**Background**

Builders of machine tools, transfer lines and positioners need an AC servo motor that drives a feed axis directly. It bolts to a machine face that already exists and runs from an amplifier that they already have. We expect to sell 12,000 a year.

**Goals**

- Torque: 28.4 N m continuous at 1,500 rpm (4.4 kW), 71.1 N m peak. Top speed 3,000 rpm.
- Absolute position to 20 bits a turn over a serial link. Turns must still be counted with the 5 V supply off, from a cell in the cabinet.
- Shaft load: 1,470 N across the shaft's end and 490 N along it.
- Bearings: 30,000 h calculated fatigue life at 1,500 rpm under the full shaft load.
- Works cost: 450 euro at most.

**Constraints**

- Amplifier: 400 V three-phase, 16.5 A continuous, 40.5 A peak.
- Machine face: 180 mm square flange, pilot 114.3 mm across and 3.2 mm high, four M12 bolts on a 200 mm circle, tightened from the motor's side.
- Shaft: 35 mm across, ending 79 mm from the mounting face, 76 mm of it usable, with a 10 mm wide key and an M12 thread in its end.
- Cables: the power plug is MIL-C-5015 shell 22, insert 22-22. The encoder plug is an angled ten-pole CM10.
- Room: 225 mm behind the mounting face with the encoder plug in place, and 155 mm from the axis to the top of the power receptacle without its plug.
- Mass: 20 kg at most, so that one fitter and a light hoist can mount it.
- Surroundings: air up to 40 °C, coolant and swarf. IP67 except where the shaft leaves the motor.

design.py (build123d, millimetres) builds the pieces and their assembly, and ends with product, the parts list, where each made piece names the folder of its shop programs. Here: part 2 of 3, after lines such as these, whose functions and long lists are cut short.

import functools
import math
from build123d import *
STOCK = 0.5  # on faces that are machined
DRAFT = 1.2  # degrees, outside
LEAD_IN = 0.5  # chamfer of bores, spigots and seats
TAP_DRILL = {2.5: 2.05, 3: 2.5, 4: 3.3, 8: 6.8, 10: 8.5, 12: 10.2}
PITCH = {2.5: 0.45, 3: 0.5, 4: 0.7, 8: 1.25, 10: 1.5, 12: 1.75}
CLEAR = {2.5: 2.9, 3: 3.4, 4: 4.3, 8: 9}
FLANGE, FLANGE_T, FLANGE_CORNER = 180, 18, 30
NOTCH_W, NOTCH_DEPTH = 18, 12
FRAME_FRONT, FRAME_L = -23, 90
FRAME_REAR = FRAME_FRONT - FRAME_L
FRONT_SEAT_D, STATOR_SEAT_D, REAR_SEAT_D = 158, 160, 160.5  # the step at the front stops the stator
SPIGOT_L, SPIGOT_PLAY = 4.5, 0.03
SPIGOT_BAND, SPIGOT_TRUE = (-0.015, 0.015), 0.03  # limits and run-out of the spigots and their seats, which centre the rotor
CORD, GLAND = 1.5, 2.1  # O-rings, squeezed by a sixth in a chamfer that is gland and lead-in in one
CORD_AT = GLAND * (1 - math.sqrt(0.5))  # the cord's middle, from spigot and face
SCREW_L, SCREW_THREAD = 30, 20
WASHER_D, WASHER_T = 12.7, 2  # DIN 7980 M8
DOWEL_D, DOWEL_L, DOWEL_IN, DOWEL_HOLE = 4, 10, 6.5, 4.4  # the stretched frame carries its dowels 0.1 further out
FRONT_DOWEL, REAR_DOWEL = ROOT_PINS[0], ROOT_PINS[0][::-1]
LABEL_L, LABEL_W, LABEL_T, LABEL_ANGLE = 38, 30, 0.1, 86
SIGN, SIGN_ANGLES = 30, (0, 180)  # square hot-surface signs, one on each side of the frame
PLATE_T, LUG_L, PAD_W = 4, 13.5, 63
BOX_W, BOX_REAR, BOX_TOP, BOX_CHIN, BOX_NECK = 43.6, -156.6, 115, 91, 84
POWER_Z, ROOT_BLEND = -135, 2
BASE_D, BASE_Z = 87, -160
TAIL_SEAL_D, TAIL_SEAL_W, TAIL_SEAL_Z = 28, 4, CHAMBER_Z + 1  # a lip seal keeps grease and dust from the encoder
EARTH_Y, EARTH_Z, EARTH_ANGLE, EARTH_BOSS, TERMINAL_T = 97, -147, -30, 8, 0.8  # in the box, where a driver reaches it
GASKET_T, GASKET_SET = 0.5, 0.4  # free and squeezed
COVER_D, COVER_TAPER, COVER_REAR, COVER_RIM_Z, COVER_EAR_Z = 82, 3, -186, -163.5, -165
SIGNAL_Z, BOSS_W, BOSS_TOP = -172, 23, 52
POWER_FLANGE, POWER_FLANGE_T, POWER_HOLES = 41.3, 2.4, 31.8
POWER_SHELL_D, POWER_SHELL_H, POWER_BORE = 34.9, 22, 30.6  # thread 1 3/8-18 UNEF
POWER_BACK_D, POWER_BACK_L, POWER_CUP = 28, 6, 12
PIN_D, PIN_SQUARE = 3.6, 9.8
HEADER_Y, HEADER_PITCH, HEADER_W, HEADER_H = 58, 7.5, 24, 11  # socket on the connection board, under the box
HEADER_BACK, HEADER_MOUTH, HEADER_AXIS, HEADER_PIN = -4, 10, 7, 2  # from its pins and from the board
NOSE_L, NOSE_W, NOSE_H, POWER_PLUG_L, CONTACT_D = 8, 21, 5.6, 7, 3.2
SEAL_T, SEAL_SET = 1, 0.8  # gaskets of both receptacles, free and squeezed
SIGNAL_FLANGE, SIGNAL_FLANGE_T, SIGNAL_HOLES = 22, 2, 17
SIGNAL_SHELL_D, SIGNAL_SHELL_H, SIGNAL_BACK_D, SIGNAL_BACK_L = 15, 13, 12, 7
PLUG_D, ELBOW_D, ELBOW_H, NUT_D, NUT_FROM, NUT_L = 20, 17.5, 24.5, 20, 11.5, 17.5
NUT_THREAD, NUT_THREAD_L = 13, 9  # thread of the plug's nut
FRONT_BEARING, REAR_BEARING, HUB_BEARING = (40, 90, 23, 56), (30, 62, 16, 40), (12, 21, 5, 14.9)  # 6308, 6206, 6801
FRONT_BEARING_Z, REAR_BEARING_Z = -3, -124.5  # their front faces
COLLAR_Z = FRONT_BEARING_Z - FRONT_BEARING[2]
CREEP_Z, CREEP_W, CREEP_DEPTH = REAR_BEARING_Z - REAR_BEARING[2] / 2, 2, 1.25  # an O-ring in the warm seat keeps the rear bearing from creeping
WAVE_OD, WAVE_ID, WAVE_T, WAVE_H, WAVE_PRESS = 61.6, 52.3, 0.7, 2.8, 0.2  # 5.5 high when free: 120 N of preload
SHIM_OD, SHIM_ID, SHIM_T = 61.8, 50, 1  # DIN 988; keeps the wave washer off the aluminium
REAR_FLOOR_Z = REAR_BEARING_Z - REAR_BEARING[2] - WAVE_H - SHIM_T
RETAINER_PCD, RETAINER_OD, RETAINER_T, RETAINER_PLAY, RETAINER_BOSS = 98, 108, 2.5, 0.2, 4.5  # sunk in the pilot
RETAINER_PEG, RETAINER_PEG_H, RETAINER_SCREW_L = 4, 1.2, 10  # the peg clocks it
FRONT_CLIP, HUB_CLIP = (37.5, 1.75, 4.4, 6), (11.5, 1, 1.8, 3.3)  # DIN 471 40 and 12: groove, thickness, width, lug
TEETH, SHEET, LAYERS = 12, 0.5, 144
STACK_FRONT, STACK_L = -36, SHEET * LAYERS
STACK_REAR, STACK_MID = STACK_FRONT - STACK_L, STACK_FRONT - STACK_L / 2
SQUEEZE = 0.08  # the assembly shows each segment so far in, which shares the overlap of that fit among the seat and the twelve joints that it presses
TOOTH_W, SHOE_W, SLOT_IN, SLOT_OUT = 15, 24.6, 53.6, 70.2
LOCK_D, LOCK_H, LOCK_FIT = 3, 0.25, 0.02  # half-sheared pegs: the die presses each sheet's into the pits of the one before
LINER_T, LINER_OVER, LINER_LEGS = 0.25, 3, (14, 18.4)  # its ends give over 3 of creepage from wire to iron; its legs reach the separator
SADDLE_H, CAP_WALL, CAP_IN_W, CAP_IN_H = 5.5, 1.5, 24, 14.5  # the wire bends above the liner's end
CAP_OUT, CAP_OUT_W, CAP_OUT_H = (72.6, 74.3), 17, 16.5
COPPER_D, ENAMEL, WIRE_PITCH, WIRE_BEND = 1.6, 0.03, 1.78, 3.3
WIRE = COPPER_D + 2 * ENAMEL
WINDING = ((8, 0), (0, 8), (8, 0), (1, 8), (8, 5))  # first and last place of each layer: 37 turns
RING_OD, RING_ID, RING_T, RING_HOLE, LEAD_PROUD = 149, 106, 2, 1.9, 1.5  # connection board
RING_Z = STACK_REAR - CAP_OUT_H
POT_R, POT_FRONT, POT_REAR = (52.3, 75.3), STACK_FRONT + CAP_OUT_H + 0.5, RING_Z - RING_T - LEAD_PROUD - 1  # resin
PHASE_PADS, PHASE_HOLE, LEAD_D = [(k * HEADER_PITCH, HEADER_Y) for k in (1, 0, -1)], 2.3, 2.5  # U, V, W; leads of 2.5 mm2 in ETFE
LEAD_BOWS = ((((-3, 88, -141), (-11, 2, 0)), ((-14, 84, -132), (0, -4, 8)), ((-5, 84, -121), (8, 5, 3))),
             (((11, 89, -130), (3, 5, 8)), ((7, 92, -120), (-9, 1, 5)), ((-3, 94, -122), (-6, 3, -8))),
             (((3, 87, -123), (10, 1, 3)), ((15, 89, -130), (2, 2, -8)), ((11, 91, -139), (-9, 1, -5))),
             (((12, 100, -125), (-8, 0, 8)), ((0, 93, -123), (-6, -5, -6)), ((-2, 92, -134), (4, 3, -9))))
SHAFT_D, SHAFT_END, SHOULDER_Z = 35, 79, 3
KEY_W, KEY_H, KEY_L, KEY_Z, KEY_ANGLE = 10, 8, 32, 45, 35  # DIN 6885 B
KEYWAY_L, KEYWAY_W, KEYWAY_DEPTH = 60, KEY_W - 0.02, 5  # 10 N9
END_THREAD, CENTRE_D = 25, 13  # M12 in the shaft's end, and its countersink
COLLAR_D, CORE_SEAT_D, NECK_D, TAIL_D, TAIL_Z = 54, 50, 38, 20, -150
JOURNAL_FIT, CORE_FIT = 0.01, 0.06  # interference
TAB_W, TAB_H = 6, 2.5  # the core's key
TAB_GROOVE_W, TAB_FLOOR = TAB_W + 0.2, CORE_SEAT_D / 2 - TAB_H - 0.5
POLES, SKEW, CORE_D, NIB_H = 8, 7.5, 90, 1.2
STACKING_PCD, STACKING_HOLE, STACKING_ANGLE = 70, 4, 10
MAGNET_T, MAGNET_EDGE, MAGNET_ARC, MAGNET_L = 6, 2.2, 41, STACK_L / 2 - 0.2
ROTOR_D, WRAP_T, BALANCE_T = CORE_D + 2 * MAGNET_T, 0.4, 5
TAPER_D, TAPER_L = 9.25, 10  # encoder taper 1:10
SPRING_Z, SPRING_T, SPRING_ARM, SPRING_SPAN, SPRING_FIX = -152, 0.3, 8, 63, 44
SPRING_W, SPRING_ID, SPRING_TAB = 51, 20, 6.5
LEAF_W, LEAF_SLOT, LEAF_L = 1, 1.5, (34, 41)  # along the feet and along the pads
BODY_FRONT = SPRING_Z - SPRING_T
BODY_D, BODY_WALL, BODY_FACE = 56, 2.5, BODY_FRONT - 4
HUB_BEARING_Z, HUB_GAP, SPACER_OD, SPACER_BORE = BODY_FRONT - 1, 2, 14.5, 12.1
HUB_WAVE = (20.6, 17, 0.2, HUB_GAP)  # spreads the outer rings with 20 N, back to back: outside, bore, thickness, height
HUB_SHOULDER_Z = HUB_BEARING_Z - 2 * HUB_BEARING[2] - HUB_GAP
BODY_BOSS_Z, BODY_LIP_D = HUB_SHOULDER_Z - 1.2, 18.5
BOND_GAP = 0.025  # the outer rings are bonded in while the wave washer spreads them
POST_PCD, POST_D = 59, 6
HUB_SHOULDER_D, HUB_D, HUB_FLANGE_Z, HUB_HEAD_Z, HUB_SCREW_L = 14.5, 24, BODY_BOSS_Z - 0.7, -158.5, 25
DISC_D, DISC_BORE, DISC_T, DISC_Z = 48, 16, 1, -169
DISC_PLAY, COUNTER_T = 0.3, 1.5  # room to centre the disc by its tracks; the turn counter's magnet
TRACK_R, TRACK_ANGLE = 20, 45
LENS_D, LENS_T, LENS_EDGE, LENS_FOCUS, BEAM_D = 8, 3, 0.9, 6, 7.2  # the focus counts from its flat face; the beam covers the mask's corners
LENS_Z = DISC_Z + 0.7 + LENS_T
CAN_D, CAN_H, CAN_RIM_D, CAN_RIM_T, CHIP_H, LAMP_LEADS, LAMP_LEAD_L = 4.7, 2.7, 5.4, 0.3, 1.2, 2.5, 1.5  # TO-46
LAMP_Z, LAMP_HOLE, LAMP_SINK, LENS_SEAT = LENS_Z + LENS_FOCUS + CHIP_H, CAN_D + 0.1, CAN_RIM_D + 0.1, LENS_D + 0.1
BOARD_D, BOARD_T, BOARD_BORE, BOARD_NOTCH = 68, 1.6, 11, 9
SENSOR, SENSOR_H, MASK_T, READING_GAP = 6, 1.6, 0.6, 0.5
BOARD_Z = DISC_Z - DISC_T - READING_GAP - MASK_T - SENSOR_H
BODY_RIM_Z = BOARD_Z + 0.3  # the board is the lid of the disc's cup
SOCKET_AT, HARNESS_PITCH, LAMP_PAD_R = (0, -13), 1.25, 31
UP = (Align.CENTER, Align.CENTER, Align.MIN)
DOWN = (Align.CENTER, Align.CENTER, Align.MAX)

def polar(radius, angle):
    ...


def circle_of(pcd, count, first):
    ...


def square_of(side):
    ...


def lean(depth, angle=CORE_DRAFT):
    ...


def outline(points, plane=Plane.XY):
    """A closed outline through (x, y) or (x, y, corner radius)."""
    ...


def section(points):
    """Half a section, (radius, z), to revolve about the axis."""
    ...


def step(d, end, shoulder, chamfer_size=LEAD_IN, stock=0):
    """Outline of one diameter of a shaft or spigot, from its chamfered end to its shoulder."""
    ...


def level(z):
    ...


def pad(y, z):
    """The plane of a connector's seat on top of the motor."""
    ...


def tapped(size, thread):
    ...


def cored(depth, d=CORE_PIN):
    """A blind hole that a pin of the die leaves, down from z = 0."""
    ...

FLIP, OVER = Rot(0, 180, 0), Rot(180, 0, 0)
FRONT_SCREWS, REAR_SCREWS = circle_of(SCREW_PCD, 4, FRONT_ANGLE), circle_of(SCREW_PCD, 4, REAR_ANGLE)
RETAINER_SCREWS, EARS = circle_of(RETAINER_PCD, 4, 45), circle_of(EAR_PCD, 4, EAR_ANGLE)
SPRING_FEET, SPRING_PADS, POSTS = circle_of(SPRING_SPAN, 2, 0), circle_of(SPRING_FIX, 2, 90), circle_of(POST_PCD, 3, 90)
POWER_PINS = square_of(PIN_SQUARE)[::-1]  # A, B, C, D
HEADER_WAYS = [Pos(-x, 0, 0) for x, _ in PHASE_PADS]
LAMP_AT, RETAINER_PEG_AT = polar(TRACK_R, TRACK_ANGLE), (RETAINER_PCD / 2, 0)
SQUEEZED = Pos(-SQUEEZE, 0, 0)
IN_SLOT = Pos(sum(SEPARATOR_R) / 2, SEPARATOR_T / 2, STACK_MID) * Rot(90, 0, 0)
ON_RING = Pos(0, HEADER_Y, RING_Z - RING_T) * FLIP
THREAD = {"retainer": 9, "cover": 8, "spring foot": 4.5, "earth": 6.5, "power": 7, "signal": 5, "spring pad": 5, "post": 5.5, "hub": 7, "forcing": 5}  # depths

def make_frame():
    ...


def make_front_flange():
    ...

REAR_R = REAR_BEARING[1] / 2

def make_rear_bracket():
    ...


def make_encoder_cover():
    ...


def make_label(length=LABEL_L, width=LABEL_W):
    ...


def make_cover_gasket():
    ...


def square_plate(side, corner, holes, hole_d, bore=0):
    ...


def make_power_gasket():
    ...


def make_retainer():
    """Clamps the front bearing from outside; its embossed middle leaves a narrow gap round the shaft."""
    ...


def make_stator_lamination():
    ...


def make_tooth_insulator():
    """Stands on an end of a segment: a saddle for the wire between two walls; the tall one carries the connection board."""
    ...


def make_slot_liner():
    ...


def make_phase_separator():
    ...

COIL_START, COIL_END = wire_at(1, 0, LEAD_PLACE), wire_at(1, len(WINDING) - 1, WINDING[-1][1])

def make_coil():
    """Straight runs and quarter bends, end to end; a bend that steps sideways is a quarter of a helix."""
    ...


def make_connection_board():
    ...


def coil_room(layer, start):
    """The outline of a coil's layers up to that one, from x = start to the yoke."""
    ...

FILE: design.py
def make_potting():
    """Epoxy, cast under vacuum round a mandrel: it seals the winding and the board, and takes the coils' heat to iron and frame."""
    half, (inner, outer), spigot, yoke = 180 / TEETH, POT_R, FRAME_FRONT - SPIGOT_L - 1, SLOT_OUT - SQUEEZE
    ends = ([(0, STACK_FRONT), (FRONT_SEAT_D / 2, STACK_FRONT), (FRONT_SEAT_D / 2, spigot), (outer, spigot), (outer, POT_FRONT), (0, POT_FRONT)],
            [(0, STACK_REAR), (0, POT_REAR), (outer, POT_REAR), (outer, STACK_REAR)])
    with BuildPart() as sector:
        for end in ends:
            revolve(Rot(0, 0, -half) * section(end), Axis.Z, 2 * half)
        # the slot's mouth, and the room between coil and separator
        with BuildSketch(level(STACK_REAR)):
            Polygon((SHOE_W / 2 / lean(1, half), SHOE_W / 2), (yoke, SHOE_W / 2), (yoke, lean(yoke, half)), align=None)
            mirror(about=Plane.XZ)
        extrude(amount=STACK_L, dir=(0, 0, 1))
        with Locations(*[Rot(0, 0, side * half) * IN_SLOT for side in (1, -1)]):
            add(make_phase_separator(), mode=Mode.SUBTRACT)
        with Locations(SQUEEZED):
            add([coil_room(len(WINDING) - 2, SLOT_IN - 0.2), coil_room(len(WINDING) - 1, COIL_END[0] - WIRE_PITCH / 2)], mode=Mode.SUBTRACT)
            with Locations(Pos(0, 0, STACK_FRONT), Pos(0, 0, STACK_REAR) * OVER):
                add(make_tooth_insulator(), mode=Mode.SUBTRACT)
            with Locations(Pos(0, 0, STACK_MID), Pos(0, 0, STACK_MID) * OVER):
                add(make_slot_liner(), mode=Mode.SUBTRACT)
            # the wire's way in, and its two leads
            with Locations((SLOT_OUT - 1, 0, STACK_REAR - LINER_OVER)):
                Box(COIL_START[0] + WIRE_PITCH / 2 - SLOT_OUT + 1, 2 * COIL_START[1] + WIRE_PITCH, SADDLE_H - LINER_OVER + WIRE + WIRE_BEND, align=(Align.MIN, Align.CENTER, Align.MAX), mode=Mode.SUBTRACT)
            with Locations(*[(*lead, RING_Z - RING_T - LEAD_PROUD) for lead in (COIL_START, COIL_END)]):
                Cylinder(WIRE / 2 + 0.02, CAP_OUT_H + RING_T + LEAD_PROUD - SADDLE_H, align=UP, mode=Mode.SUBTRACT)
    with BuildPart() as potting:
        with PolarLocations(0, TEETH):
            add(sector.part)
        Hole(inner)
        with Locations((0, 0, RING_Z - RING_T)):
            add(tube(RING_OD, RING_ID, RING_T), mode=Mode.SUBTRACT)
        with Locations(ON_RING):
            add([make_power_header(), *[way * make_header_pin() for way in HEADER_WAYS]], mode=Mode.SUBTRACT)
    return potting.part


# ---------------------------------------------------------------- rotor

CORE_FRONT, CORE_REAR = STACK_FRONT + BALANCE_T, STACK_REAR - BALANCE_T
REAR_JOURNAL_END = REAR_BEARING_Z - REAR_BEARING[2]
# ground diameters: size, free end, shoulder
OUTPUT_SEAT = (SHAFT_D, SHAFT_END, SHOULDER_Z)
FRONT_JOURNAL = (FRONT_BEARING[0] + JOURNAL_FIT, SHOULDER_Z, COLLAR_Z)
CORE_SEAT = (CORE_SEAT_D + CORE_FIT, CORE_REAR - 1, CORE_FRONT)
REAR_JOURNAL = (REAR_BEARING[0] + JOURNAL_FIT, REAR_JOURNAL_END, REAR_BEARING_Z)
SEAL_TRACK = (TAIL_D, TAIL_Z, REAR_JOURNAL_END)
GROUND = (OUTPUT_SEAT, FRONT_JOURNAL, CORE_SEAT, REAR_JOURNAL, SEAL_TRACK)
UNDERCUT_W, UNDERCUT_DEPTH = 2, 0.3  # run-out for the grinding wheel
CLIP_GROOVE = (FRONT_CLIP[0], FRONT_BEARING_Z, FRONT_BEARING_Z + FRONT_CLIP[1] + 0.1)
SOCKET_END = TAIL_Z + TAPER_L + 1
TAPER_BORE = [(TAPER_D / 2, TAIL_Z), (TAPER_D / 2 - (TAPER_L + 1) / 20, SOCKET_END)]


def shaft_front(stock=0):
    return [*step(*OUTPUT_SEAT, 1, stock), *step(*FRONT_JOURNAL, stock=stock), *step(COLLAR_D, COLLAR_Z, CORE_FRONT)]


def shaft_rear(stock=0):
    return [*step(*SEAL_TRACK, 1, stock), *step(*REAR_JOURNAL, stock=stock), *step(NECK_D, REAR_BEARING_Z, CORE_SEAT[1]), *step(*CORE_SEAT, 1, stock)]


def shaft_grooves():
    """Diameter, from and to: the circlip's groove and an undercut at each ground shoulder."""
    undercuts = [(round(d) - 2 * UNDERCUT_DEPTH, *sorted((shoulder, shoulder + math.copysign(UNDERCUT_W, end - shoulder)))) for d, end, shoulder in GROUND]
    return [CLIP_GROOVE, *undercuts]


def make_shaft():
    with BuildPart() as shaft:
        revolve(section([(0, SHAFT_END), (0, SOCKET_END), (TAPER_BORE[1][0], SOCKET_END), TAPER_BORE[0], *shaft_rear(), *shaft_front()[::-1]]), Axis.Z)
        for d, low, high in shaft_grooves():
            revolve(section([(d / 2, low), (d / 2 + 2, low), (d / 2 + 2, high), (d / 2, high)]), Axis.Z, mode=Mode.SUBTRACT)
        with Locations((0, 0, SHAFT_END)):
            add(tapped(12, END_THREAD), mode=Mode.SUBTRACT)
            Cone(0, CENTRE_D / 2, CENTRE_D / 2, align=DOWN, mode=Mode.SUBTRACT)
        with Locations(Pos(0, 0, SOCKET_END) * FLIP):
            add(tapped(4, THREAD["hub"]), mode=Mode.SUBTRACT)
        with BuildSketch(Plane.YZ.offset(SHAFT_D / 2 - KEYWAY_DEPTH)):
            with Locations((0, KEY_Z)):
                SlotOverall(KEYWAY_L, KEYWAY_W, rotation=90)
        extrude(amount=KEY_H, mode=Mode.SUBTRACT)
        with BuildSketch(Plane.YZ.offset(TAB_FLOOR)):
            with Locations((0, (STACK_FRONT + CORE_SEAT[1]) / 2)):
                SlotCenterToCenter(STACK_FRONT - CORE_SEAT[1], TAB_GROOVE_W, rotation=90)
        extrude(amount=TAB_H + 1, mode=Mode.SUBTRACT)
    return shaft.part


ROTOR_LOCKS = circle_of(STACKING_PCD, 4, -STACKING_ANGLE)


def rotor_sheet():
    """Nibs place the magnets. They stand half the skew off the key, so the second pack, turned over, gives the whole skew."""
    nib_w = math.radians(360 / POLES - MAGNET_ARC) * CORE_D / 2 - 0.3
    with BuildSketch() as flat:
        Circle(CORE_D / 2)
        with PolarLocations(CORE_D / 2, POLES, SKEW / 2 + 180 / POLES):
            RectangleRounded(2 * NIB_H, nib_w, 0.4)
        Circle(CORE_SEAT_D / 2, mode=Mode.SUBTRACT)
        with Locations((CORE_SEAT_D / 2, 0)):
            RectangleRounded(2 * TAB_H, TAB_W, 0.5)
        with Locations(*circle_of(STACKING_PCD, 4, STACKING_ANGLE)):
            Circle(STACKING_HOLE / 2, mode=Mode.SUBTRACT)
    return flat.sketch


def make_rotor_lamination():
    """The last pegs of one pack stand in the stacking holes of the other."""
    with BuildPart() as lamination:
        extrude(rotor_sheet(), amount=SHEET)
        with Locations(*ROTOR_LOCKS):
            Cylinder((LOCK_D + LOCK_FIT) / 2, LOCK_H, align=DOWN)
        with Locations(*[(x, y, SHEET) for x, y in ROTOR_LOCKS]):
            Cylinder(LOCK_D / 2, LOCK_H, align=DOWN, mode=Mode.SUBTRACT)
    return lamination.part


def make_magnet():
    inner, half = CORE_D / 2, MAGNET_ARC / 2
    with BuildPart() as magnet:
        with BuildSketch():
            with BuildLine():
                ThreePointArc(polar(inner, -half), (inner, 0), polar(inner, half))
                Line(polar(inner, half), polar(inner + MAGNET_EDGE, half))
                ThreePointArc(polar(inner + MAGNET_EDGE, half), (inner + MAGNET_T, 0), polar(inner + MAGNET_EDGE, -half))
                Line(polar(inner + MAGNET_EDGE, -half), polar(inner, -half))
            make_face()
        extrude(amount=MAGNET_L / 2, both=True)
    return magnet.part


def tube(outside, bore, length):
    with BuildPart() as ring:
        Cylinder(outside / 2, length, align=UP)
        Hole(bore / 2)
    return ring.part


def make_magnet_wrap():
    return tube(ROTOR_D + 2 * WRAP_T, ROTOR_D, CORE_FRONT - CORE_REAR)


def make_balance_ring():
    with BuildPart() as ring:
        Cylinder(ROTOR_D / 2, BALANCE_T, align=UP)
        with Locations((0, 0, BALANCE_T)):
            CounterSinkHole(CORE_SEAT_D / 2, CORE_SEAT_D / 2 + LEAD_IN, counter_sink_angle=90)
    return ring.part


def parallel_key(length, width, height):
    with BuildPart() as key:
        Box(length, width, height, align=UP)
        chamfer(key.edges(), width / 20)
    return key.part


# ---------------------------------------------------------------- encoder

HUB_REAR = DISC_Z - DISC_T - COUNTER_T - 0.5
HUB_GROOVE = (HUB_CLIP[0], HUB_BEARING_Z, HUB_BEARING_Z + HUB_CLIP[1] + 0.1)
HUB_TAPER = TAPER_D + 0.02  # drawn tight by the centre screw
HUB_JOURNAL = (HUB_BEARING[0] + JOURNAL_FIT, TAIL_Z - 0.8, HUB_SHOULDER_Z)  # ground
HUB_BACK = step(DISC_BORE - DISC_PLAY, HUB_REAR, DISC_Z, 0.3)


def hub_front(stock=0):
    root = HUB_JOURNAL[1]
    return [(HUB_TAPER / 2 - TAPER_L / 20, TAIL_Z + TAPER_L), (HUB_TAPER / 2 + (TAIL_Z - root) / 20, root), *step(*HUB_JOURNAL, 0.3, stock),
            (HUB_SHOULDER_D / 2, HUB_SHOULDER_Z), (HUB_SHOULDER_D / 2, HUB_FLANGE_Z), (HUB_D / 2, HUB_FLANGE_Z), (HUB_D / 2, DISC_Z)]


def make_encoder_hub():
    """An M10 screw in its back, set against the slackened centre screw, draws the hub out of its taper."""
    with BuildPart() as hub:
        revolve(section([(0, TAIL_Z + TAPER_L), (0, HUB_REAR), *HUB_BACK, *hub_front()[::-1]]), Axis.Z)
        d, low, high = HUB_GROOVE
        revolve(section([(d / 2, low), (d / 2 + 1, low), (d / 2 + 1, high), (d / 2, high)]), Axis.Z, mode=Mode.SUBTRACT)
        with Locations(Pos(0, 0, HUB_REAR) * FLIP):
            CounterBoreHole(CLEAR[4] / 2, TAP_DRILL[10] / 2, HUB_HEAD_Z - HUB_REAR)
            Hole(10 / 2, THREAD["forcing"])
    return hub.part


BODY_R = (HUB_BEARING[1] + BOND_GAP) / 2
BODY_BORE = [(BODY_R + 0.3, HUB_BEARING_Z), (BODY_R, HUB_BEARING_Z - 0.3), (BODY_R, HUB_SHOULDER_Z), (BODY_LIP_D / 2, HUB_SHOULDER_Z), (BODY_LIP_D / 2, BODY_BOSS_Z)]


@functools.cache
def body_casting():
    """The encoder's body as it leaves the die: a cup with a bearing boss, a boss for lamp and lens, and three posts for the board."""
    face, floor, r, hub = BODY_FACE, BODY_FACE - BODY_WALL, BODY_D / 2, BODY_R + BODY_WALL
    rim = r - lean(BODY_RIM_Z - face, DRAFT)
    with BuildPart() as body:
        revolve(section([(0, HUB_SHOULDER_Z + STOCK), (0, BODY_BOSS_Z), (hub, BODY_BOSS_Z), (hub + lean(floor - BODY_BOSS_Z, 3), floor, 1), (r - BODY_WALL - 0.4, floor, 1), (rim - 2, BODY_RIM_Z), (rim, BODY_RIM_Z),
                         (r, face), (hub + 0.2, face, 0.8), (hub, HUB_BEARING_Z), (BODY_R - 0.3, HUB_BEARING_Z), (BODY_R - 0.8, HUB_SHOULDER_Z + STOCK)]), Axis.Z)
        with Locations(*[(x, y, face) for x, y in POSTS]):
            Cone(POST_D / 2, POST_D / 2 + lean(BOARD_Z - face, 1.5), face - BOARD_Z + STOCK, align=DOWN)
        with Locations((*LAMP_AT, floor)):
            Cone(7.2, 7.6, floor - BODY_BOSS_Z, align=DOWN)
        with Locations(Pos(*LAMP_AT, BODY_BOSS_Z) * FLIP):
            add(cored(LAMP_Z - CAN_H - BODY_BOSS_Z - 0.3, BEAM_D - 0.4), mode=Mode.SUBTRACT)
        with Locations((*LAMP_AT, face)):
            add(cored(face - LAMP_Z + 1, LAMP_HOLE - 0.4), mode=Mode.SUBTRACT)
        with Locations(*[(x, y, floor) for x, y in SPRING_PADS]):
            Cone(3.6, 3.8, 1.5, align=DOWN)
        with Locations(*[(x, y, face) for x, y in SPRING_PADS]):
            Cone(3.6, 3.3, BODY_FRONT - face, align=UP)
    return body.part


def make_encoder_body():
    with BuildPart() as body:
        add(body_casting())
        revolve(section([(0, HUB_BEARING_Z), (0, BODY_BOSS_Z), *BODY_BORE[::-1]]), Axis.Z, mode=Mode.SUBTRACT)
        split(bisect_by=level(BOARD_Z), keep=Keep.TOP)
        with Locations(*[(x, y, BODY_FRONT) for x, y in SPRING_PADS]):
            add(tapped(2.5, THREAD["spring pad"]), mode=Mode.SUBTRACT)
        with Locations(*[Pos(x, y, BOARD_Z) * FLIP for x, y in POSTS]):
            add(tapped(2.5, THREAD["post"]), mode=Mode.SUBTRACT)
        with Locations((*LAMP_AT, BODY_FACE)):
            CounterBoreHole(LAMP_HOLE / 2, LAMP_SINK / 2, BODY_FACE - LAMP_Z + CAN_RIM_T)
        with Locations(Pos(*LAMP_AT, BODY_BOSS_Z) * FLIP):
            CounterBoreHole(BEAM_D / 2, LENS_SEAT / 2, LENS_Z - BODY_BOSS_Z, LAMP_Z - CAN_H - BODY_BOSS_Z)
    return body.part


def make_encoder_spring():
    """A stiff plate between two crossed pairs of leaves: the encoder follows the shaft's tail sideways (73 and 40 N/mm) and lengthways, but cannot turn (2400 N m/rad)."""
    with BuildPart() as spring:
        with BuildSketch() as flat:
            RectangleRounded(SPRING_W + LEAF_W, SPRING_FIX + LEAF_W, 2.5)
            with GridLocations(SPRING_W - LEAF_W - LEAF_SLOT, 0, 2, 1):
                SlotOverall(LEAF_L[0], LEAF_SLOT, rotation=90, mode=Mode.SUBTRACT)
            with GridLocations(0, SPRING_FIX - LEAF_W - LEAF_SLOT, 1, 2):
                SlotOverall(LEAF_L[1], LEAF_SLOT, mode=Mode.SUBTRACT)
            with Locations(*SPRING_PADS):
                Circle(SPRING_TAB / 2 + LEAF_SLOT, mode=Mode.SUBTRACT)
                Circle(SPRING_TAB / 2)
                Rectangle(2 * SPRING_TAB, LEAF_W)
                Circle(CLEAR[2.5] / 2, mode=Mode.SUBTRACT)
            with PolarLocations((SPRING_SPAN + SPRING_W) / 4, 2):
                Rectangle((SPRING_SPAN - SPRING_W) / 2, SPRING_TAB)
            with Locations(*SPRING_FEET):
                Circle(SPRING_TAB / 2)
                Circle(CLEAR[3] / 2, mode=Mode.SUBTRACT)
            Circle(SPRING_ID / 2, mode=Mode.SUBTRACT)
            roots = [((SPRING_W + LEAF_W) / 2, SPRING_TAB / 2), *[(SPRING_TAB / 2, (SPRING_FIX + side * LEAF_W) / 2) for side in (1, -1)]]
            fillet([v for v in flat.vertices() if any(math.dist((abs(v.X), abs(v.Y)), root) < 0.1 for root in roots)], 0.6)
        extrude(amount=SPRING_T)
    return spring.part


def make_encoder_board():
    """Its underside faces the disc. The notches and the bore let a driver reach the encoder's screws."""
    with BuildPart() as board:
        with BuildSketch():
            Circle(BOARD_D / 2)
            Circle(BOARD_BORE / 2, mode=Mode.SUBTRACT)
            with Locations(*SPRING_FEET):
                Circle(BOARD_NOTCH / 2, mode=Mode.SUBTRACT)
            with Locations(*POSTS):
                Circle(1.35, mode=Mode.SUBTRACT)
        extrude(amount=BOARD_T)
    return board.part


def make_code_disc():
    return tube(DISC_D, DISC_BORE, DISC_T)


def block(length, width, height):
    with BuildPart() as piece:
        Box(length, width, height, align=UP)
    return piece.part


def make_lamp():
    with BuildPart() as lamp:
        revolve(section([(0, 0), (CAN_RIM_D / 2, 0), (CAN_RIM_D / 2, CAN_RIM_T), (CAN_D / 2, CAN_RIM_T), (CAN_D / 2, CAN_H, 0.3), (0, CAN_H)]), Axis.Z)
        with GridLocations(0, LAMP_LEADS, 1, 2):
            Cylinder(0.25, LAMP_LEAD_L, align=DOWN)
    return lamp.part


def make_lens():
    """The lamp's 0.05 spot in its focus gives a beam within 0.2 degrees: a line's shadow blurs by 0.003 over the reading gap."""
    sag = LENS_T - LENS_EDGE
    with BuildPart() as lens:
        with Locations((0, 0, LENS_T)):
            Sphere((LENS_D**2 / 4 + sag**2) / (2 * sag), align=DOWN)
        split(bisect_by=level(LENS_EDGE), keep=Keep.TOP)
        Cylinder(LENS_D / 2, LENS_EDGE, align=UP)
    return lens.part


def make_board_socket():
    """Seven ways, side entry, to the sizes of JST GH, with a polarising slot for the plug's latch."""
    with BuildPart() as socket:
        Box(12, 4.1, 4.3, align=UP)
        with Locations((0, -0.6, 0.6)):
            Box(10.2, 2.9, 2.45, align=UP, mode=Mode.SUBTRACT)
            Box(4.2, 2.9, 3.2, align=UP, mode=Mode.SUBTRACT)
        with Locations((0, -0.4, 0.6)):
            Box(3.2, 1.4, 4, align=UP, mode=Mode.SUBTRACT)  # window for the latch
    return socket.part


def make_harness_plug():
    with BuildPart() as plug:
        with Locations((0, -2, 0.6)):
            Box(10.1, 5.7, 2.4, align=UP)
        latch = [(0.85, 3), (0.85, 3.75), (0.2, 3.75), (-1.05, 4.15), (-1.05, 3.75), (-4.85, 3.75), (-4.85, 3.4), (0.2, 3.4), (0.2, 3)]
        extrude(outline(latch, Plane.YZ), amount=1.5, both=True)
    return plug.part


# ---------------------------------------------------------------- connectors

def make_power_receptacle():
    pitch = 25.4 / 18
    with BuildPart() as shell:
        extrude(square_plate(POWER_FLANGE, 4, POWER_HOLES, CLEAR[3]), amount=POWER_FLANGE_T)
        r = POWER_SHELL_D / 2
        crests = [p for k in range(11) for p in ((r - 0.75, 5 + k * pitch), (r, 5 + (k + 0.42) * pitch), (r, 5 + (k + 0.58) * pitch))]
        revolve(section([(0, -POWER_BACK_L), (POWER_BACK_D / 2, -POWER_BACK_L), (POWER_BACK_D / 2, 0), (r - 0.75, 0), *crests, (r - 0.75, 5 + 11 * pitch), (r - 0.75, POWER_SHELL_H, 0.5),
                         (POWER_BORE / 2, POWER_SHELL_H, 0.4), (POWER_BORE / 2, 4), (0, 4)]), Axis.Z)
        with Locations((POWER_BORE / 2, 0, 4)):
            Box(2.6, 1.6, POWER_SHELL_H - 5.5, align=UP)  # key
        with Locations(*POWER_PINS):
            Hole(PIN_D / 2)
    return shell.part


def make_power_pin():
    with BuildPart() as pin:
        revolve(section([(0, -POWER_CUP + 5), (1.3, -POWER_CUP + 5), (1.3, -POWER_CUP), (PIN_D / 2, -POWER_CUP), (PIN_D / 2, POWER_SHELL_H - 2, PIN_D / 2 - 0.1), (0, POWER_SHELL_H - 2)]), Axis.Z)
    return pin.part


def make_header_pin():
    with BuildPart() as pin:
        with BuildLine(Plane.YZ) as path:
            FilletPolyline((0, -RING_T - 1), (0, HEADER_AXIS), (HEADER_MOUTH - 1.5, HEADER_AXIS), radius=0.75 * HEADER_PIN)
        with BuildSketch(level(-RING_T - 1)):
            Circle(HEADER_PIN / 2)
        sweep(path=path.line)
    return pin.part


def make_plug_contact():
    """A socket for the header's pin at one end, the lead's crimp at the other."""
    with BuildPart() as contact:
        with Locations(pad(HEADER_MOUTH - NOSE_L + 1, HEADER_AXIS)):
            Cylinder(CONTACT_D / 2, NOSE_L + POWER_PLUG_L - 1, align=UP)
            Cylinder(HEADER_PIN / 2, NOSE_L - 2, align=UP, mode=Mode.SUBTRACT)
    return contact.part


def make_power_header():
    """Stands on the connection board with its mouth toward the box, clear of the resin. A rib off the middle keys the plug."""
    with BuildPart() as header:
        with Locations((0, HEADER_BACK, 0)):
            Box(HEADER_W, HEADER_MOUTH - HEADER_BACK, HEADER_H, align=(Align.CENTER, Align.MIN, Align.MIN))
        with Locations((0, HEADER_MOUTH, HEADER_AXIS)):
            Box(NOSE_W + 0.2, NOSE_L, NOSE_H + 0.2, align=(Align.CENTER, Align.MAX, Align.CENTER), mode=Mode.SUBTRACT)
        with Locations((HEADER_PITCH / 2, HEADER_MOUTH, HEADER_AXIS - NOSE_H / 2)):
            Box(1, NOSE_L, 3, align=(Align.CENTER, Align.MAX, Align.CENTER))
        catch = [(HEADER_MOUTH - 4, HEADER_H), (HEADER_MOUTH - 1.5, HEADER_H), (HEADER_MOUTH - 4, HEADER_H + 0.7)]
        extrude(outline(catch, Plane.YZ), amount=2, both=True)
        with Locations(*HEADER_WAYS):
            add(make_header_pin(), mode=Mode.SUBTRACT)
    return header.part


def make_power_plug():
    with BuildPart() as plug:
        with Locations((0, HEADER_MOUTH, HEADER_AXIS)):
            Box(NOSE_W, NOSE_L, NOSE_H, align=(Align.CENTER, Align.MAX, Align.CENTER))
            chamfer(plug.faces().sort_by(Axis.Y)[0].edges(), LEAD_IN)
            Box(HEADER_W - 1, POWER_PLUG_L, NOSE_H + 1.4, align=(Align.CENTER, Align.MIN, Align.CENTER))
        with Locations((HEADER_PITCH / 2, HEADER_MOUTH, HEADER_AXIS - NOSE_H / 2)):
            Box(1.2, NOSE_L, 3.2, align=(Align.CENTER, Align.MAX, Align.CENTER), mode=Mode.SUBTRACT)
        with Locations(*[way * Location(pad(HEADER_MOUTH + POWER_PLUG_L, HEADER_AXIS)) for way in HEADER_WAYS]):
            Hole(CONTACT_D / 2)
        latch = [(POWER_PLUG_L, -1), (POWER_PLUG_L, 1.7), (-6.5, 1.7), (-6.5, 0.9), (-4.05, 0.1), (-4.05, 0.8), (POWER_PLUG_L - 2, 0.8), (POWER_PLUG_L - 2, -1)]
        extrude(outline([(HEADER_MOUTH + y, HEADER_H + z) for y, z in latch], Plane.YZ), amount=2.5, both=True)
    return plug.part


SIGNAL_CATCH = [(SIGNAL_SHELL_D / 2, 5), (SIGNAL_SHELL_D / 2 + 0.3, 5.1), (SIGNAL_SHELL_D / 2 + 0.3, 6), (SIGNAL_SHELL_D / 2, 7.5)]  # bead for the plug's latch


def make_signal_receptacle():
    with BuildPart() as shell:
        extrude(square_plate(SIGNAL_FLANGE, 2.5, SIGNAL_HOLES, 2.7), amount=SIGNAL_FLANGE_T)
        Cylinder(SIGNAL_BACK_D / 2, SIGNAL_BACK_L, align=DOWN)
        r = SIGNAL_SHELL_D / 2
        revolve(section([(0, 0), (r, 0), *SIGNAL_CATCH, (r, SIGNAL_SHELL_H - LEAD_IN), (r - LEAD_IN, SIGNAL_SHELL_H), (r - 1.3, SIGNAL_SHELL_H), (r - 1.3, 4), (0, 4)]), Axis.Z)
        with Locations(*[((k - (n - 1) / 2) * 2.4, y, 4) for n, y in ((3, -2.4), (4, 0), (3, 2.4)) for k in range(n)]):
            Cylinder(0.4, 5, align=UP)
    return shell.part


def make_signal_gasket():
    with BuildPart() as gasket:
        extrude(square_plate(SIGNAL_FLANGE, 2.5, SIGNAL_HOLES, 2.7, SIGNAL_BACK_D + 0.5), amount=SEAL_T)
    return gasket.part


def make_elbow_plug():
    """Push-pull sleeve, hexagon ring and elbow; the cable would leave along +y."""
    with BuildPart() as plug:
        r = PLUG_D / 2
        revolve(section([(0, SIGNAL_SHELL_H), (SIGNAL_SHELL_D / 2, SIGNAL_SHELL_H), *SIGNAL_CATCH[::-1], (SIGNAL_SHELL_D / 2, SIGNAL_FLANGE_T), (r - 0.6, SIGNAL_FLANGE_T), (r - 0.6, 6), (r, 9), (r + 0.3, 13.5, 0.5), (ELBOW_D / 2, 13.5),
                         (ELBOW_D / 2, ELBOW_H), (0, ELBOW_H)]), Axis.Z)
        with BuildSketch(level(14)):
            RegularPolygon(r - 0.6, 6, major_radius=False, rotation=30)
            Circle(r + 0.3, mode=Mode.INTERSECT)
        extrude(amount=3)
        with Locations((0, 0, ELBOW_H)):
            Sphere(ELBOW_D / 2 + 0.05)
        with Locations(Pos(0, 0, ELBOW_H) * Rot(-90, 0, 0)):
            Cone(ELBOW_D / 2, ELBOW_D / 2 - 1.5, NUT_FROM, align=UP)
            Cylinder(NUT_THREAD / 2, NUT_FROM + NUT_THREAD_L, align=UP)
    return plug.part


def make_gland_nut():
    with BuildPart() as nut:
        r = NUT_D / 2
        revolve(section([(NUT_THREAD / 2, 0), (r, 0, 1.5), (r, NUT_L / 2), (r - 0.5, NUT_L / 2 + 0.5), (r - 0.5, NUT_L, 2), (3.5, NUT_L), (3.5, NUT_THREAD_L), (NUT_THREAD / 2, NUT_THREAD_L)]), Axis.Z)
        with Locations((0, 0, 2)):
            with PolarLocations(r + 0.15, 36):
                Cylinder(0.5, NUT_L / 2 - 1, align=UP, mode=Mode.SUBTRACT)
        with Locations((0, 0, NUT_L - 6)):
            with PolarLocations(r + 0.6, 2, 25):
                Box(4, NUT_D, 6, align=UP, mode=Mode.SUBTRACT)
    return nut.part


def make_earth_terminal():
    with BuildPart() as terminal:
        with BuildSketch():
            Circle(4.25)
            with Locations((3.8, 0)):
                Rectangle(7.6, 3.4)
            Circle(2.15, mode=Mode.SUBTRACT)
        extrude(amount=TERMINAL_T)
        with BuildSketch(Plane.YZ.offset(7)):
            with Locations((0, 2)):
                Circle(2)
                Circle(1.2, mode=Mode.SUBTRACT)
        extrude(amount=4.8)
    return terminal.part


# ---------------------------------------------------------------- standard parts

def inner_ring(bore, outside, width, shoulder):
    with BuildPart() as ring:
        edge = bore / 40
        revolve(section([(bore / 2, 0, edge), (shoulder / 2, 0), (shoulder / 2, width), (bore / 2, width, edge)]), Axis.Z)
        with Locations((0, 0, width / 2)):
            Torus((bore + outside) / 4, 0.29 * (outside - bore) / 2 + 0.02, mode=Mode.SUBTRACT)
    return ring.part


def outer_ring(bore, outside, width, shoulder):
    lip, land, edge, sunk = shoulder / 2 + 0.1, (outside + bore - shoulder) / 2, bore / 40, width / 20
    with BuildPart() as ring:
        revolve(section([(lip, sunk), (land, sunk), (land, 0), (outside / 2, 0, edge), (outside / 2, width, edge), (land, width), (land, width - sunk), (lip, width - sunk),
                         (lip, width - 2.5 * sunk), (land, width - 2.5 * sunk), (land, 2.5 * sunk), (lip, 2.5 * sunk)]), Axis.Z)
        with Locations((0, 0, width / 2)):
            Torus((bore + outside) / 4, 0.29 * (outside - bore) / 2)
    return ring.part

def circlip(groove, thickness, width, lug):
    inner, gap, ear = groove / 2, groove * 0.15, lug * 0.8
    with BuildPart() as ring:
        with BuildSketch():
            with Locations((0, 0.2 * width)):
                Circle(inner + 0.8 * width)
            with Locations((0, -0.6 * inner)):
                Rectangle(gap + 2 * ear, inner + lug, align=(Align.CENTER, Align.MAX))
            Circle(inner + lug, mode=Mode.INTERSECT)
            Circle(inner, mode=Mode.SUBTRACT)
            Rectangle(gap, inner + 2 * lug, align=(Align.CENTER, Align.MAX), mode=Mode.SUBTRACT)
            with Locations(*[(side * (gap + ear) / 2, -inner - 0.42 * lug) for side in (1, -1)]):
                Circle(0.2 * lug, mode=Mode.SUBTRACT)
        extrude(amount=thickness)
    return ring.part


def wave_washer(outside, bore, thickness, fitted):
    def wave(radius):
        height = (fitted + WAVE_PRESS - thickness) / 2
        return Edge.make_spline([(*polar(radius, a), height * (1 + math.cos(math.radians(3 * a)))) for a in range(0, 360, 10)], periodic=True)

    with BuildPart() as washer:
        extrude(Face.make_surface_from_curves(wave(bore / 2), wave(outside / 2)), amount=thickness, dir=(0, 0, 1))
    return washer.part


def make_tail_seal():
    """Its lip looks toward the bearing."""
    r, shaft, w = TAIL_SEAL_D / 2, TAIL_D / 2, TAIL_SEAL_W
    with BuildPart() as seal:
        revolve(section([(r - 0.3, 0), (r, 0.3), (r, w), (r - 1.1, w), (r - 1.1, 1.1), (shaft + 1.4, 1.1), (shaft + 0.7, w - 0.6), (shaft - 0.1, w - 1), (shaft + 0.8, 0)]), Axis.Z)
    return seal.part


def make_lock_washer():
    with BuildPart() as washer:
        Cylinder(WASHER_D / 2, WASHER_T, align=UP)
        Hole(WASHER_D / 2 - WASHER_T)
        with Locations(Location((WASHER_D / 2, 0, WASHER_T / 2), (30, 0, 0))):
            Box(WASHER_D / 2, 0.3, 4 * WASHER_T, mode=Mode.SUBTRACT)
    return washer.part


def o_ring(radius):
    with BuildPart() as ring:
        Torus(radius, CORD / 2)
    return ring.part


def shank(size, length):
    tip = 0.12 * size
    return [(0, -length), (size / 2 - tip, -length), (size / 2, tip - length), (size / 2, 0)]


def cap_screw(size, length):
    head, key = {3: (5.5, 2.5), 4: (7, 3), 8: (13, 6)}[size]
    with BuildPart() as screw:
        revolve(section([*shank(size, length), (head / 2, 0), (head / 2, size, size / 10), (0, size)]), Axis.Z)
        with BuildSketch(level(size)):
            RegularPolygon(key / 2, 6, major_radius=False)
        extrude(amount=-0.55 * size, mode=Mode.SUBTRACT)
    return screw.part


def button_screw(length):
    """ISO 7380, M4."""
    with BuildPart() as screw:
        revolve(section([*shank(4, length), (3.8, 0), (3.8, 0.33), (3.45, 0.88), (1.55, 2.2), (0, 2.2)]), Axis.Z)
        with BuildSketch(level(2.2)):
            RegularPolygon(1.25, 6, major_radius=False)
        extrude(amount=-1.3, mode=Mode.SUBTRACT)
    return screw.part


CAPTIVE = {3: (7, 0.5, 5.2, 1.2), 4: (9, 0.8, 7, 1.8)}  # plain washer and its thickness, spring washer, height of both


def pan_screw(size, length, washers=False):
    """ISO 7045; with washers, a plain and a spring washer are captive under the head."""
    head, high = {2.5: (5, 2.1), 3: (5.6, 2.4), 4: (8, 3.1)}[size]
    plain, plain_t, spring, seat = CAPTIVE[size] if washers else (0, 0, 0, 0)
    under = [(plain / 2, 0), (plain / 2, plain_t), (spring / 2, plain_t), (spring / 2, seat)] if washers else []
    with BuildPart() as screw:
        revolve(section([*shank(size, length - seat), *under, (head / 2, seat), (head / 2, seat + high, 0.6 * high), (0, seat + high)]), Axis.Z)
        with BuildSketch(level(seat + high)):
            Rectangle(0.55 * head, 0.14 * head)
            Rectangle(0.14 * head, 0.55 * head)
        extrude(amount=-0.55 * high, mode=Mode.SUBTRACT)
    return screw.part


def make_dowel():
    with BuildPart() as dowel:
        Cylinder(DOWEL_D / 2, DOWEL_L, align=UP)
        chamfer(dowel.edges().filter_by(GeomType.CIRCLE), 0.3)
    return dowel.part


# ---------------------------------------------------------------- assembly

MOTOR = Location(Plane((0, 0, FLANGE / 2), x_dir=(0, 1, 0), z_dir=(1, 0, 0)))
ROTOR = MOTOR * Rot(0, 0, KEY_ANGLE)
SECTORS = [MOTOR * Rot(0, 0, k * 360 / TEETH) for k in range(TEETH)]
SEGMENTS = [sector * SQUEEZED for sector in SECTORS]
POWER = MOTOR * Location(pad(BOX_TOP + SEAL_SET, POWER_Z))
SIGNAL = MOTOR * Location(pad(BOSS_TOP + SEAL_SET, SIGNAL_Z))
BOARD = MOTOR * Pos(0, 0, BOARD_Z) * FLIP
SOCKET = BOARD * Pos(*SOCKET_AT, BOARD_T) * Rot(0, 0, 90)
EARTH = MOTOR * Location(pad(EARTH_Y, EARTH_Z)) * Rot(0, 0, EARTH_ANGLE)
HEADER = MOTOR * ON_RING
TRACK = MOTOR * Rot(0, 0, TRACK_ANGLE) * Pos(TRACK_R, 0, 0)
FRONT, REAR, TOP = [1, 0, 0], [-1, 0, 0], [0, 0, 1]
THREAD_LOCKED = (("Retainer screw", 4, "Front flange-1"), ("Hub screw", 1, "Shaft-1"), ("Encoder screw", 2, "Rear bracket-1"), ("Spring screw", 2, "Encoder body-1"),
                 ("Board screw", 3, "Encoder body-1"), ("Cover screw", 4, "Rear bracket-1"), ("Encoder receptacle screw", 4, "Encoder cover-1"))


def heading(direction, place=MOTOR):
    return [round(v, 4) for v in (place * Pos(*direction)).position - place.position]


def via(point, direction, place=MOTOR):
    """A point on a cable's way."""
    return ["stator", [round(v, 2) for v in (place * Pos(*point)).position], heading(direction, place)]


def copies(name, count, first=1):
    return [f"{name}-{k}" for k in range(first, first + count)]


def put(names, way, travel):
    return {"put": [names] if isinstance(names, str) else names, "from": way, "travel": travel}


def made(folder, material, finish):
    return {"folder": folder, "material": material, "finish": finish}


def bought(name, material, finish, **more):
    return {"bought": name, "material": material, "finish": finish, **more}


def captive_screw(size, length, grams):
    thread = {"male": True, "d": size, "pitch": PITCH[size], "from": [0, 0, 0], "to": [0, 0, CAPTIVE[size][-1] - length]}
    return bought(f"pan head screw M{size}x{length} with captive spring and plain washers", "steel", "nickel", grams=grams, threads=[thread])


def bearing(name, title, inner_grams, outer_grams):
    return {f"{name} {ring} ring": bought(title, "bearing steel", "bright steel", grams=grams) for ring, grams in (("inner", inner_grams), ("outer", outer_grams))}


def spigot_limits(d, face, way):
    return {"at": [d / 2, 0, face + way * (GLAND + SPIGOT_L) / 2], "size": list(SPIGOT_BAND), "position": SPIGOT_TRUE}


def rings(name, k=1):
    return [f"{name} inner ring-{k}", f"{name} outer ring-{k}"]


def stacked(sheets, way):
    """This happens in the choke under the die, stroke by stroke; the line handles whole packs."""
    return [{"put": sheets[:1]}, *[put(sheet, way, 5) for sheet in sheets[1:]]]


def interlocked(sheets):
    return [[a, b, "press"] for a, b in zip(sheets, sheets[1:])]


def segment_steps(k):
    """Insulate a segment's pack and wind it."""
    return {"group": f"segment {k + 1}", "steps": [
        *stacked(copies("Stator lamination", LAYERS, k * LAYERS + 1), FRONT),
        put(f"Tooth insulator-{2 * k + 1}", FRONT, 10), put(f"Tooth insulator-{2 * k + 2}", REAR, 10),
        put(f"Slot liner-{2 * k + 1}", heading((0, 1, 0), SEGMENTS[k]), 20), put(f"Slot liner-{2 * k + 2}", heading((0, -1, 0), SEGMENTS[k]), 20),
        {"put": [f"Coil-{k + 1}"], "in_place": "wound"}]}


def segment_joins(k):
    """The resin bonds to the pack's end, and holds insulators, liners, separator and coil."""
    sheets = copies("Stator lamination", LAYERS, k * LAYERS + 1)
    potted = [sheets[-1], *copies("Tooth insulator", 2, 2 * k + 1), *copies("Slot liner", 2, 2 * k + 1), f"Phase separator-{k + 1}", f"Coil-{k + 1}"]
    return [*interlocked(sheets), *[[piece, "Potting-1", "glue"] for piece in potted], [f"Coil-{k + 1}", "Connection board-1", "solder"]]


def power_lead(finish, pin):
    start = via((0, HEADER_MOUTH + POWER_PLUG_L, HEADER_AXIS), (0, 1, 0), HEADER * HEADER_WAYS[pin]) if pin < len(PHASE_PADS) else via((11.8, 0, 2), (1, 0, 0), EARTH)
    bow = [via(point, Vector(way).normalized()) for point, way in LEAD_BOWS[pin]]
    return {"d": LEAD_D, "finish": finish, "through": [start, *bow, via((*POWER_PINS[pin], -POWER_CUP), (0, 0, 1), POWER)]}


def harness_wire(finish, off):
    """The wires lie side by side, in a loop over the board."""
    return {"d": 1, "finish": finish, "through": [via((off, 0, -SIGNAL_BACK_L), (0, 0, -1), SIGNAL), via((off, 31, BOARD_Z - 5.2), (0, -1, -0.1)),
                                                  via((off - 17, -1, BOARD_Z - 6.5), (0, -1, 0.15)), via((off, -4.8, 1.8), (0, 1, 0), SOCKET)]}


def lamp_lead(finish, y):
    reach, start, bend = LAMP_PAD_R - TRACK_R, LAMP_Z + LAMP_LEAD_L, 2.5
    return {"d": 0.8, "finish": finish, "through": [via((0, y, start), (0, 0, 1), TRACK), via((bend, y, start + bend), (1, 0, 0), TRACK), via((reach - bend, y, start + bend), (1, 0, 0), TRACK),
                                                    via((reach, y, start), (0, 0, -1), TRACK), via((reach, y, BOARD_Z), (0, 0, -1), TRACK)]}


if __name__ == "__main__":
    stator_lamination, insulator, liner, coil = make_stator_lamination(), make_tooth_insulator(), make_slot_liner(), make_coil()
    rotor_lamination, magnet, balance_ring, dowel = make_rotor_lamination(), make_magnet(), make_balance_ring(), make_dowel()
    housing_screw, lock_washer, power_pin, hot_sign = cap_screw(8, SCREW_L), make_lock_washer(), make_power_pin(), make_label(SIGN, SIGN)
    retainer_screw, cover_screw = button_screw(RETAINER_SCREW_L), cap_screw(3, 12)
    power_screw, small_screw, spring_screw = pan_screw(3, 10, washers=True), pan_screw(2.5, 6), pan_screw(3, 4)
    hub_inner, hub_outer, spring_pad_screw = inner_ring(*HUB_BEARING), outer_ring(*HUB_BEARING), pan_screw(2.5, 4)
    screw_seats = [MOTOR * Pos(x, y, -NOTCH_DEPTH) for x, y in FRONT_SCREWS] + [MOTOR * Pos(x, y, FRAME_REAR - LUG_L) * FLIP for x, y in REAR_SCREWS]
    hub_bearings = [MOTOR * Pos(0, 0, HUB_SHOULDER_Z + k * (HUB_BEARING[2] + HUB_GAP)) for k in range(2)]
    separator, potting, header_pin, plug_contact = make_phase_separator(), make_potting(), make_header_pin(), make_plug_contact()
    slots = [place * Rot(0, 0, 180 / TEETH) * IN_SLOT for place in SECTORS]
    rows = [(STACK_MID + STACK_L / 4, SKEW / 2), (STACK_MID - STACK_L / 4, -SKEW / 2)]

    assembly = Compound(children=[
        MOTOR * make_frame(),  # Frame-1
        MOTOR * make_front_flange(),  # Front flange-1
        MOTOR * make_rear_bracket(),  # Rear bracket-1
        MOTOR * make_encoder_cover(),  # Encoder cover-1
        MOTOR * Pos(0, 0, FRAME_FRONT - FRAME_L / 2) * Rot(0, 0, LABEL_ANGLE) * make_label(),  # Label-1
        *[MOTOR * Pos(0, 0, FRAME_FRONT - FRAME_L / 2) * Rot(0, 0, angle) * hot_sign for angle in SIGN_ANGLES],  # Hot-surface sign
        *[seat * Pos(0, 0, WASHER_T) * housing_screw for seat in screw_seats],  # Housing screw
        *[seat * lock_washer for seat in screw_seats],  # Lock washer
        MOTOR * Pos(*FRONT_DOWEL, FRAME_FRONT - DOWEL_IN) * dowel,  # Dowel-1
        MOTOR * Pos(*REAR_DOWEL, FRAME_REAR + DOWEL_IN - DOWEL_L) * dowel,  # Dowel-2
        MOTOR * Pos(0, 0, FRAME_FRONT - CORD_AT) * o_ring(FRONT_SEAT_D / 2 + CORD_AT),  # Front O-ring-1
        MOTOR * Pos(0, 0, FRAME_REAR + CORD_AT) * o_ring(REAR_SEAT_D / 2 + CORD_AT),  # Rear O-ring-1
        *[place * Pos(0, 0, STACK_REAR + k * SHEET) * stator_lamination for place in SEGMENTS for k in range(LAYERS)],  # Stator lamination
        *[place * end * insulator for place in SEGMENTS for end in (Pos(0, 0, STACK_FRONT), Pos(0, 0, STACK_REAR) * OVER)],  # Tooth insulator
        *[place * Pos(0, 0, STACK_MID) * side * liner for place in SEGMENTS for side in (Pos(), OVER)],  # Slot liner
        *[place * Pos(0, 0, STACK_MID) * coil for place in SEGMENTS],  # Coil
        *[slot * separator for slot in slots],  # Phase separator
        MOTOR * Pos(0, 0, RING_Z - RING_T) * make_connection_board(),  # Connection board-1
        MOTOR * potting,  # Potting-1
        HEADER * make_power_header(),  # Power header-1
        *[HEADER * way * header_pin for way in HEADER_WAYS],  # Header pin
        HEADER * make_power_plug(),  # Power plug-1
        *[HEADER * way * plug_contact for way in HEADER_WAYS],  # Plug contact
        ROTOR * make_shaft(),  # Shaft-1
        ROTOR * Pos(SHAFT_D / 2 - KEYWAY_DEPTH, 0, KEY_Z) * Rot(0, 90, 0) * parallel_key(KEY_L, KEY_W, KEY_H),  # Key-1
        *[ROTOR * (Pos(0, 0, STACK_FRONT - (k + 1) * SHEET) if k < LAYERS / 2 else Pos(0, 0, STACK_FRONT - k * SHEET) * OVER) * rotor_lamination for k in range(LAYERS)],  # Rotor lamination
        *[ROTOR * Pos(0, 0, z) * Rot(0, 0, skew + k * 360 / POLES) * magnet for z, skew in rows for k in range(POLES)],  # Magnet
        *[ROTOR * Pos(0, 0, z) * balance_ring for z in (STACK_FRONT, CORE_REAR)],  # Balance ring
        ROTOR * Pos(0, 0, CORE_REAR) * make_magnet_wrap(),  # Magnet wrap-1
        MOTOR * Pos(0, 0, COLLAR_Z) * inner_ring(*FRONT_BEARING),  # Front bearing inner ring-1
        MOTOR * Pos(0, 0, COLLAR_Z) * outer_ring(*FRONT_BEARING),  # Front bearing outer ring-1
        ROTOR * Pos(0, 0, FRONT_BEARING_Z) * circlip(*FRONT_CLIP),  # Shaft circlip-1
        MOTOR * Pos(0, 0, FRONT_BEARING_Z) * make_retainer(),  # Bearing retainer-1
        *[MOTOR * Pos(x, y, FRONT_BEARING_Z + RETAINER_T) * retainer_screw for x, y in RETAINER_SCREWS],  # Retainer screw
        MOTOR * Pos(0, 0, REAR_JOURNAL_END) * inner_ring(*REAR_BEARING),  # Rear bearing inner ring-1
        MOTOR * Pos(0, 0, REAR_JOURNAL_END) * outer_ring(*REAR_BEARING),  # Rear bearing outer ring-1
        MOTOR * Pos(0, 0, REAR_FLOOR_Z) * tube(SHIM_OD, SHIM_ID, SHIM_T),  # Shim ring-1
        MOTOR * Pos(0, 0, REAR_FLOOR_Z + SHIM_T) * wave_washer(WAVE_OD, WAVE_ID, WAVE_T, WAVE_H),  # Wave washer-1
        MOTOR * Pos(0, 0, CREEP_Z) * o_ring(REAR_R + CREEP_DEPTH / 2),  # Bearing O-ring-1
        MOTOR * Pos(0, 0, TAIL_SEAL_Z) * make_tail_seal(),  # Tail seal-1
        EARTH * make_earth_terminal(),  # Earth terminal-1
        EARTH * Pos(0, 0, TERMINAL_T) * pan_screw(4, 8, washers=True),  # Earth screw-1
        POWER * Pos(0, 0, -(SEAL_T + SEAL_SET) / 2) * make_power_gasket(),  # Power gasket-1
        POWER * make_power_receptacle(),  # Power receptacle-1
        *[POWER * Pos(x, y) * power_pin for x, y in POWER_PINS],  # Power pin
        *[POWER * Pos(x, y, POWER_FLANGE_T) * power_screw for x, y in square_of(POWER_HOLES)],  # Power receptacle screw
        MOTOR * make_encoder_body(),  # Encoder body-1
        ROTOR * make_encoder_hub(),  # Encoder hub-1
        *[place * hub_inner for place in hub_bearings],  # Encoder bearing inner ring
        *[place * hub_outer for place in hub_bearings],  # Encoder bearing outer ring
        ROTOR * Pos(0, 0, HUB_SHOULDER_Z + HUB_BEARING[2]) * tube(SPACER_OD, SPACER_BORE, HUB_GAP),  # Hub spacer-1
        MOTOR * Pos(0, 0, HUB_SHOULDER_Z + HUB_BEARING[2]) * wave_washer(*HUB_WAVE),  # Encoder wave washer-1
        ROTOR * Pos(0, 0, HUB_BEARING_Z) * circlip(*HUB_CLIP),  # Hub circlip-1
        ROTOR * Pos(0, 0, DISC_Z - DISC_T) * make_code_disc(),  # Code disc-1
        ROTOR * Pos(0, 0, DISC_Z - DISC_T - COUNTER_T) * tube(HUB_D, DISC_BORE, COUNTER_T),  # Counter magnet-1
        ROTOR * Pos(0, 0, HUB_HEAD_Z) * FLIP * cap_screw(4, HUB_SCREW_L),  # Hub screw-1
        TRACK * Pos(0, 0, LAMP_Z) * FLIP * make_lamp(),  # Encoder lamp-1
        TRACK * Pos(0, 0, LENS_Z) * FLIP * make_lens(),  # Collimator lens-1
        TRACK * Pos(0, 0, BOARD_Z) * block(SENSOR, SENSOR, SENSOR_H),  # Photo sensor-1
        TRACK * Pos(0, 0, BOARD_Z + SENSOR_H) * block(SENSOR - 1, SENSOR - 1, MASK_T),  # Sensor mask-1
        MOTOR * Pos(0, 0, BODY_FRONT) * make_encoder_spring(),  # Encoder spring-1
        *[MOTOR * Pos(x, y, SPRING_Z) * spring_pad_screw for x, y in SPRING_PADS],  # Spring screw
        *[MOTOR * Pos(x, y, BODY_FRONT) * FLIP * spring_screw for x, y in SPRING_FEET],  # Encoder screw
        BOARD * make_encoder_board(),  # Encoder board-1
        *[BOARD * Pos(x, y, BOARD_T) * small_screw for x, y in POSTS],  # Board screw
        SOCKET * make_board_socket(),  # Board socket-1
        SOCKET * make_harness_plug(),  # Harness plug-1
        MOTOR * Pos(0, 0, BASE_Z - (GASKET_T + GASKET_SET) / 2) * make_cover_gasket(),  # Cover gasket-1
        *[MOTOR * Pos(x, y, COVER_EAR_Z) * FLIP * cover_screw for x, y in EARS],  # Cover screw
        SIGNAL * Pos(0, 0, -(SEAL_T + SEAL_SET) / 2) * make_signal_gasket(),  # Encoder receptacle gasket-1
        SIGNAL * make_signal_receptacle(),  # Encoder receptacle-1
        *[SIGNAL * Pos(x, y, SIGNAL_FLANGE_T) * small_screw for x, y in square_of(SIGNAL_HOLES)],  # Encoder receptacle screw
        SIGNAL * make_elbow_plug(),  # Elbow plug-1
        SIGNAL * Pos(0, NUT_FROM, ELBOW_H) * Rot(-90, 0, 0) * make_gland_nut(),  # Gland nut-1
    ])

    core, magnets = copies("Rotor lamination", LAYERS), copies("Magnet", 2 * POLES)
    packs = core[:LAYERS // 2], core[LAYERS // 2:]
    power_unit, elbow_unit = "waterproof box receptacle CE05-2A22-22PD, IP67, 4 pins, 46 A, 500 V", "angled plug CM10-AP10S, 10 ways, with gland nut"
    header_unit, plug_unit = "board socket, 3 ways, 7.5 pitch, right angle, keyed, 600 V, 41 A", "crimp plug, 3 ways, 7.5 pitch, keyed, latching, 600 V, 41 A"
    product = {
        "name": "AC servo motor, 4.4 kW, 180 mm flange",
        "yearly": 12000,
        "pieces": {
            "Frame": made("frame", "aluminium 6063-T6", "black paint"),
            "Front flange": made("front_flange", "aluminium A380", "black paint"),
            "Rear bracket": made("rear_bracket", "aluminium A380", "black paint"),
            "Encoder cover": made("encoder_cover", "aluminium A380", "black paint"),
            "Label": made("label", "PET", "white plastic"),
            "Stator lamination": made("stator_lamination", "electrical steel M400-50A", "grey steel"),
            "Tooth insulator": made("tooth_insulator", "PPS-GF40", "#e6dcc0 plastic"),
            "Slot liner": made("slot_liner", "PET", "white plastic"),  # class F laminate of PET film and fleece
            "Phase separator": made("phase_separator", "PET", "white plastic"),  # the same laminate
            "Coil": {**made("coil", "copper", "copper"), "flexible": True},  # 8 m of soft enamelled wire that is wound on its tooth, and no spring
            "Connection board": made("connection_board", "FR4", "green plastic"),
            "Shaft": made("shaft", "steel C45", "bright steel"),
            "Rotor lamination": made("rotor_lamination", "electrical steel M400-50A", "grey steel"),
            "Balance ring": made("balance_ring", "stainless steel 304", "stainless steel"),
            "Bearing retainer": made("bearing_retainer", "structural steel S355", "zinc steel"),
            "Power gasket": made("power_gasket", "rubber NBR", "black rubber"),
            "Cover gasket": made("cover_gasket", "rubber NBR", "black rubber"),
            "Encoder body": made("encoder_body", "aluminium A380", "aluminium"),
            "Encoder hub": made("encoder_hub", "stainless steel 303", "stainless steel"),
            "Encoder spring": made("encoder_spring", "stainless spring steel 301", "stainless steel"),
            "Encoder board": made("encoder_board", "FR4", "green plastic"),
            "Magnet": bought("neodymium arc magnet N45SH, crowned, 33 x 36 x 6", "neodymium", "nickel", grams=43),
            "Potting": bought("two-part epoxy potting resin, mineral-filled, class F, 1 W/m K", "epoxy", "#3a2a20 plastic", grams=round(potting.volume * 1.8e-3)),
            "Magnet wrap": bought("resin-impregnated glass banding tape, 0.4 thick", "glass fibre tape", "#d8c890 plastic", grams=19),
            "Key": bought("square-ended parallel key DIN6885 B 10 x 8 x 32, steel C45", "steel C45", "steel", grams=20.1),
            **bearing("Front bearing", "ball bearing 6308-2RS C3, 40 x 90 x 23, ACM seals, polyurea grease", 190, 440),
            **bearing("Rear bearing", "ball bearing 6206-2RS C3, 30 x 62 x 16, ACM seals, polyurea grease", 60, 140),
            **bearing("Encoder bearing", "ball bearing 6801-ZZ C3, 12 x 21 x 5, polyurea grease", 2, 4),
            "Shaft circlip": bought("shaft circlip DIN 471 40 x 1.75, groove 37.5 x 1.85", "spring steel", "blackened spring steel", grams=6, flexible=True),
            "Hub circlip": bought("shaft circlip DIN 471 12 x 1, groove 11.5 x 1.1", "spring steel", "blackened spring steel", grams=0.5, flexible=True),
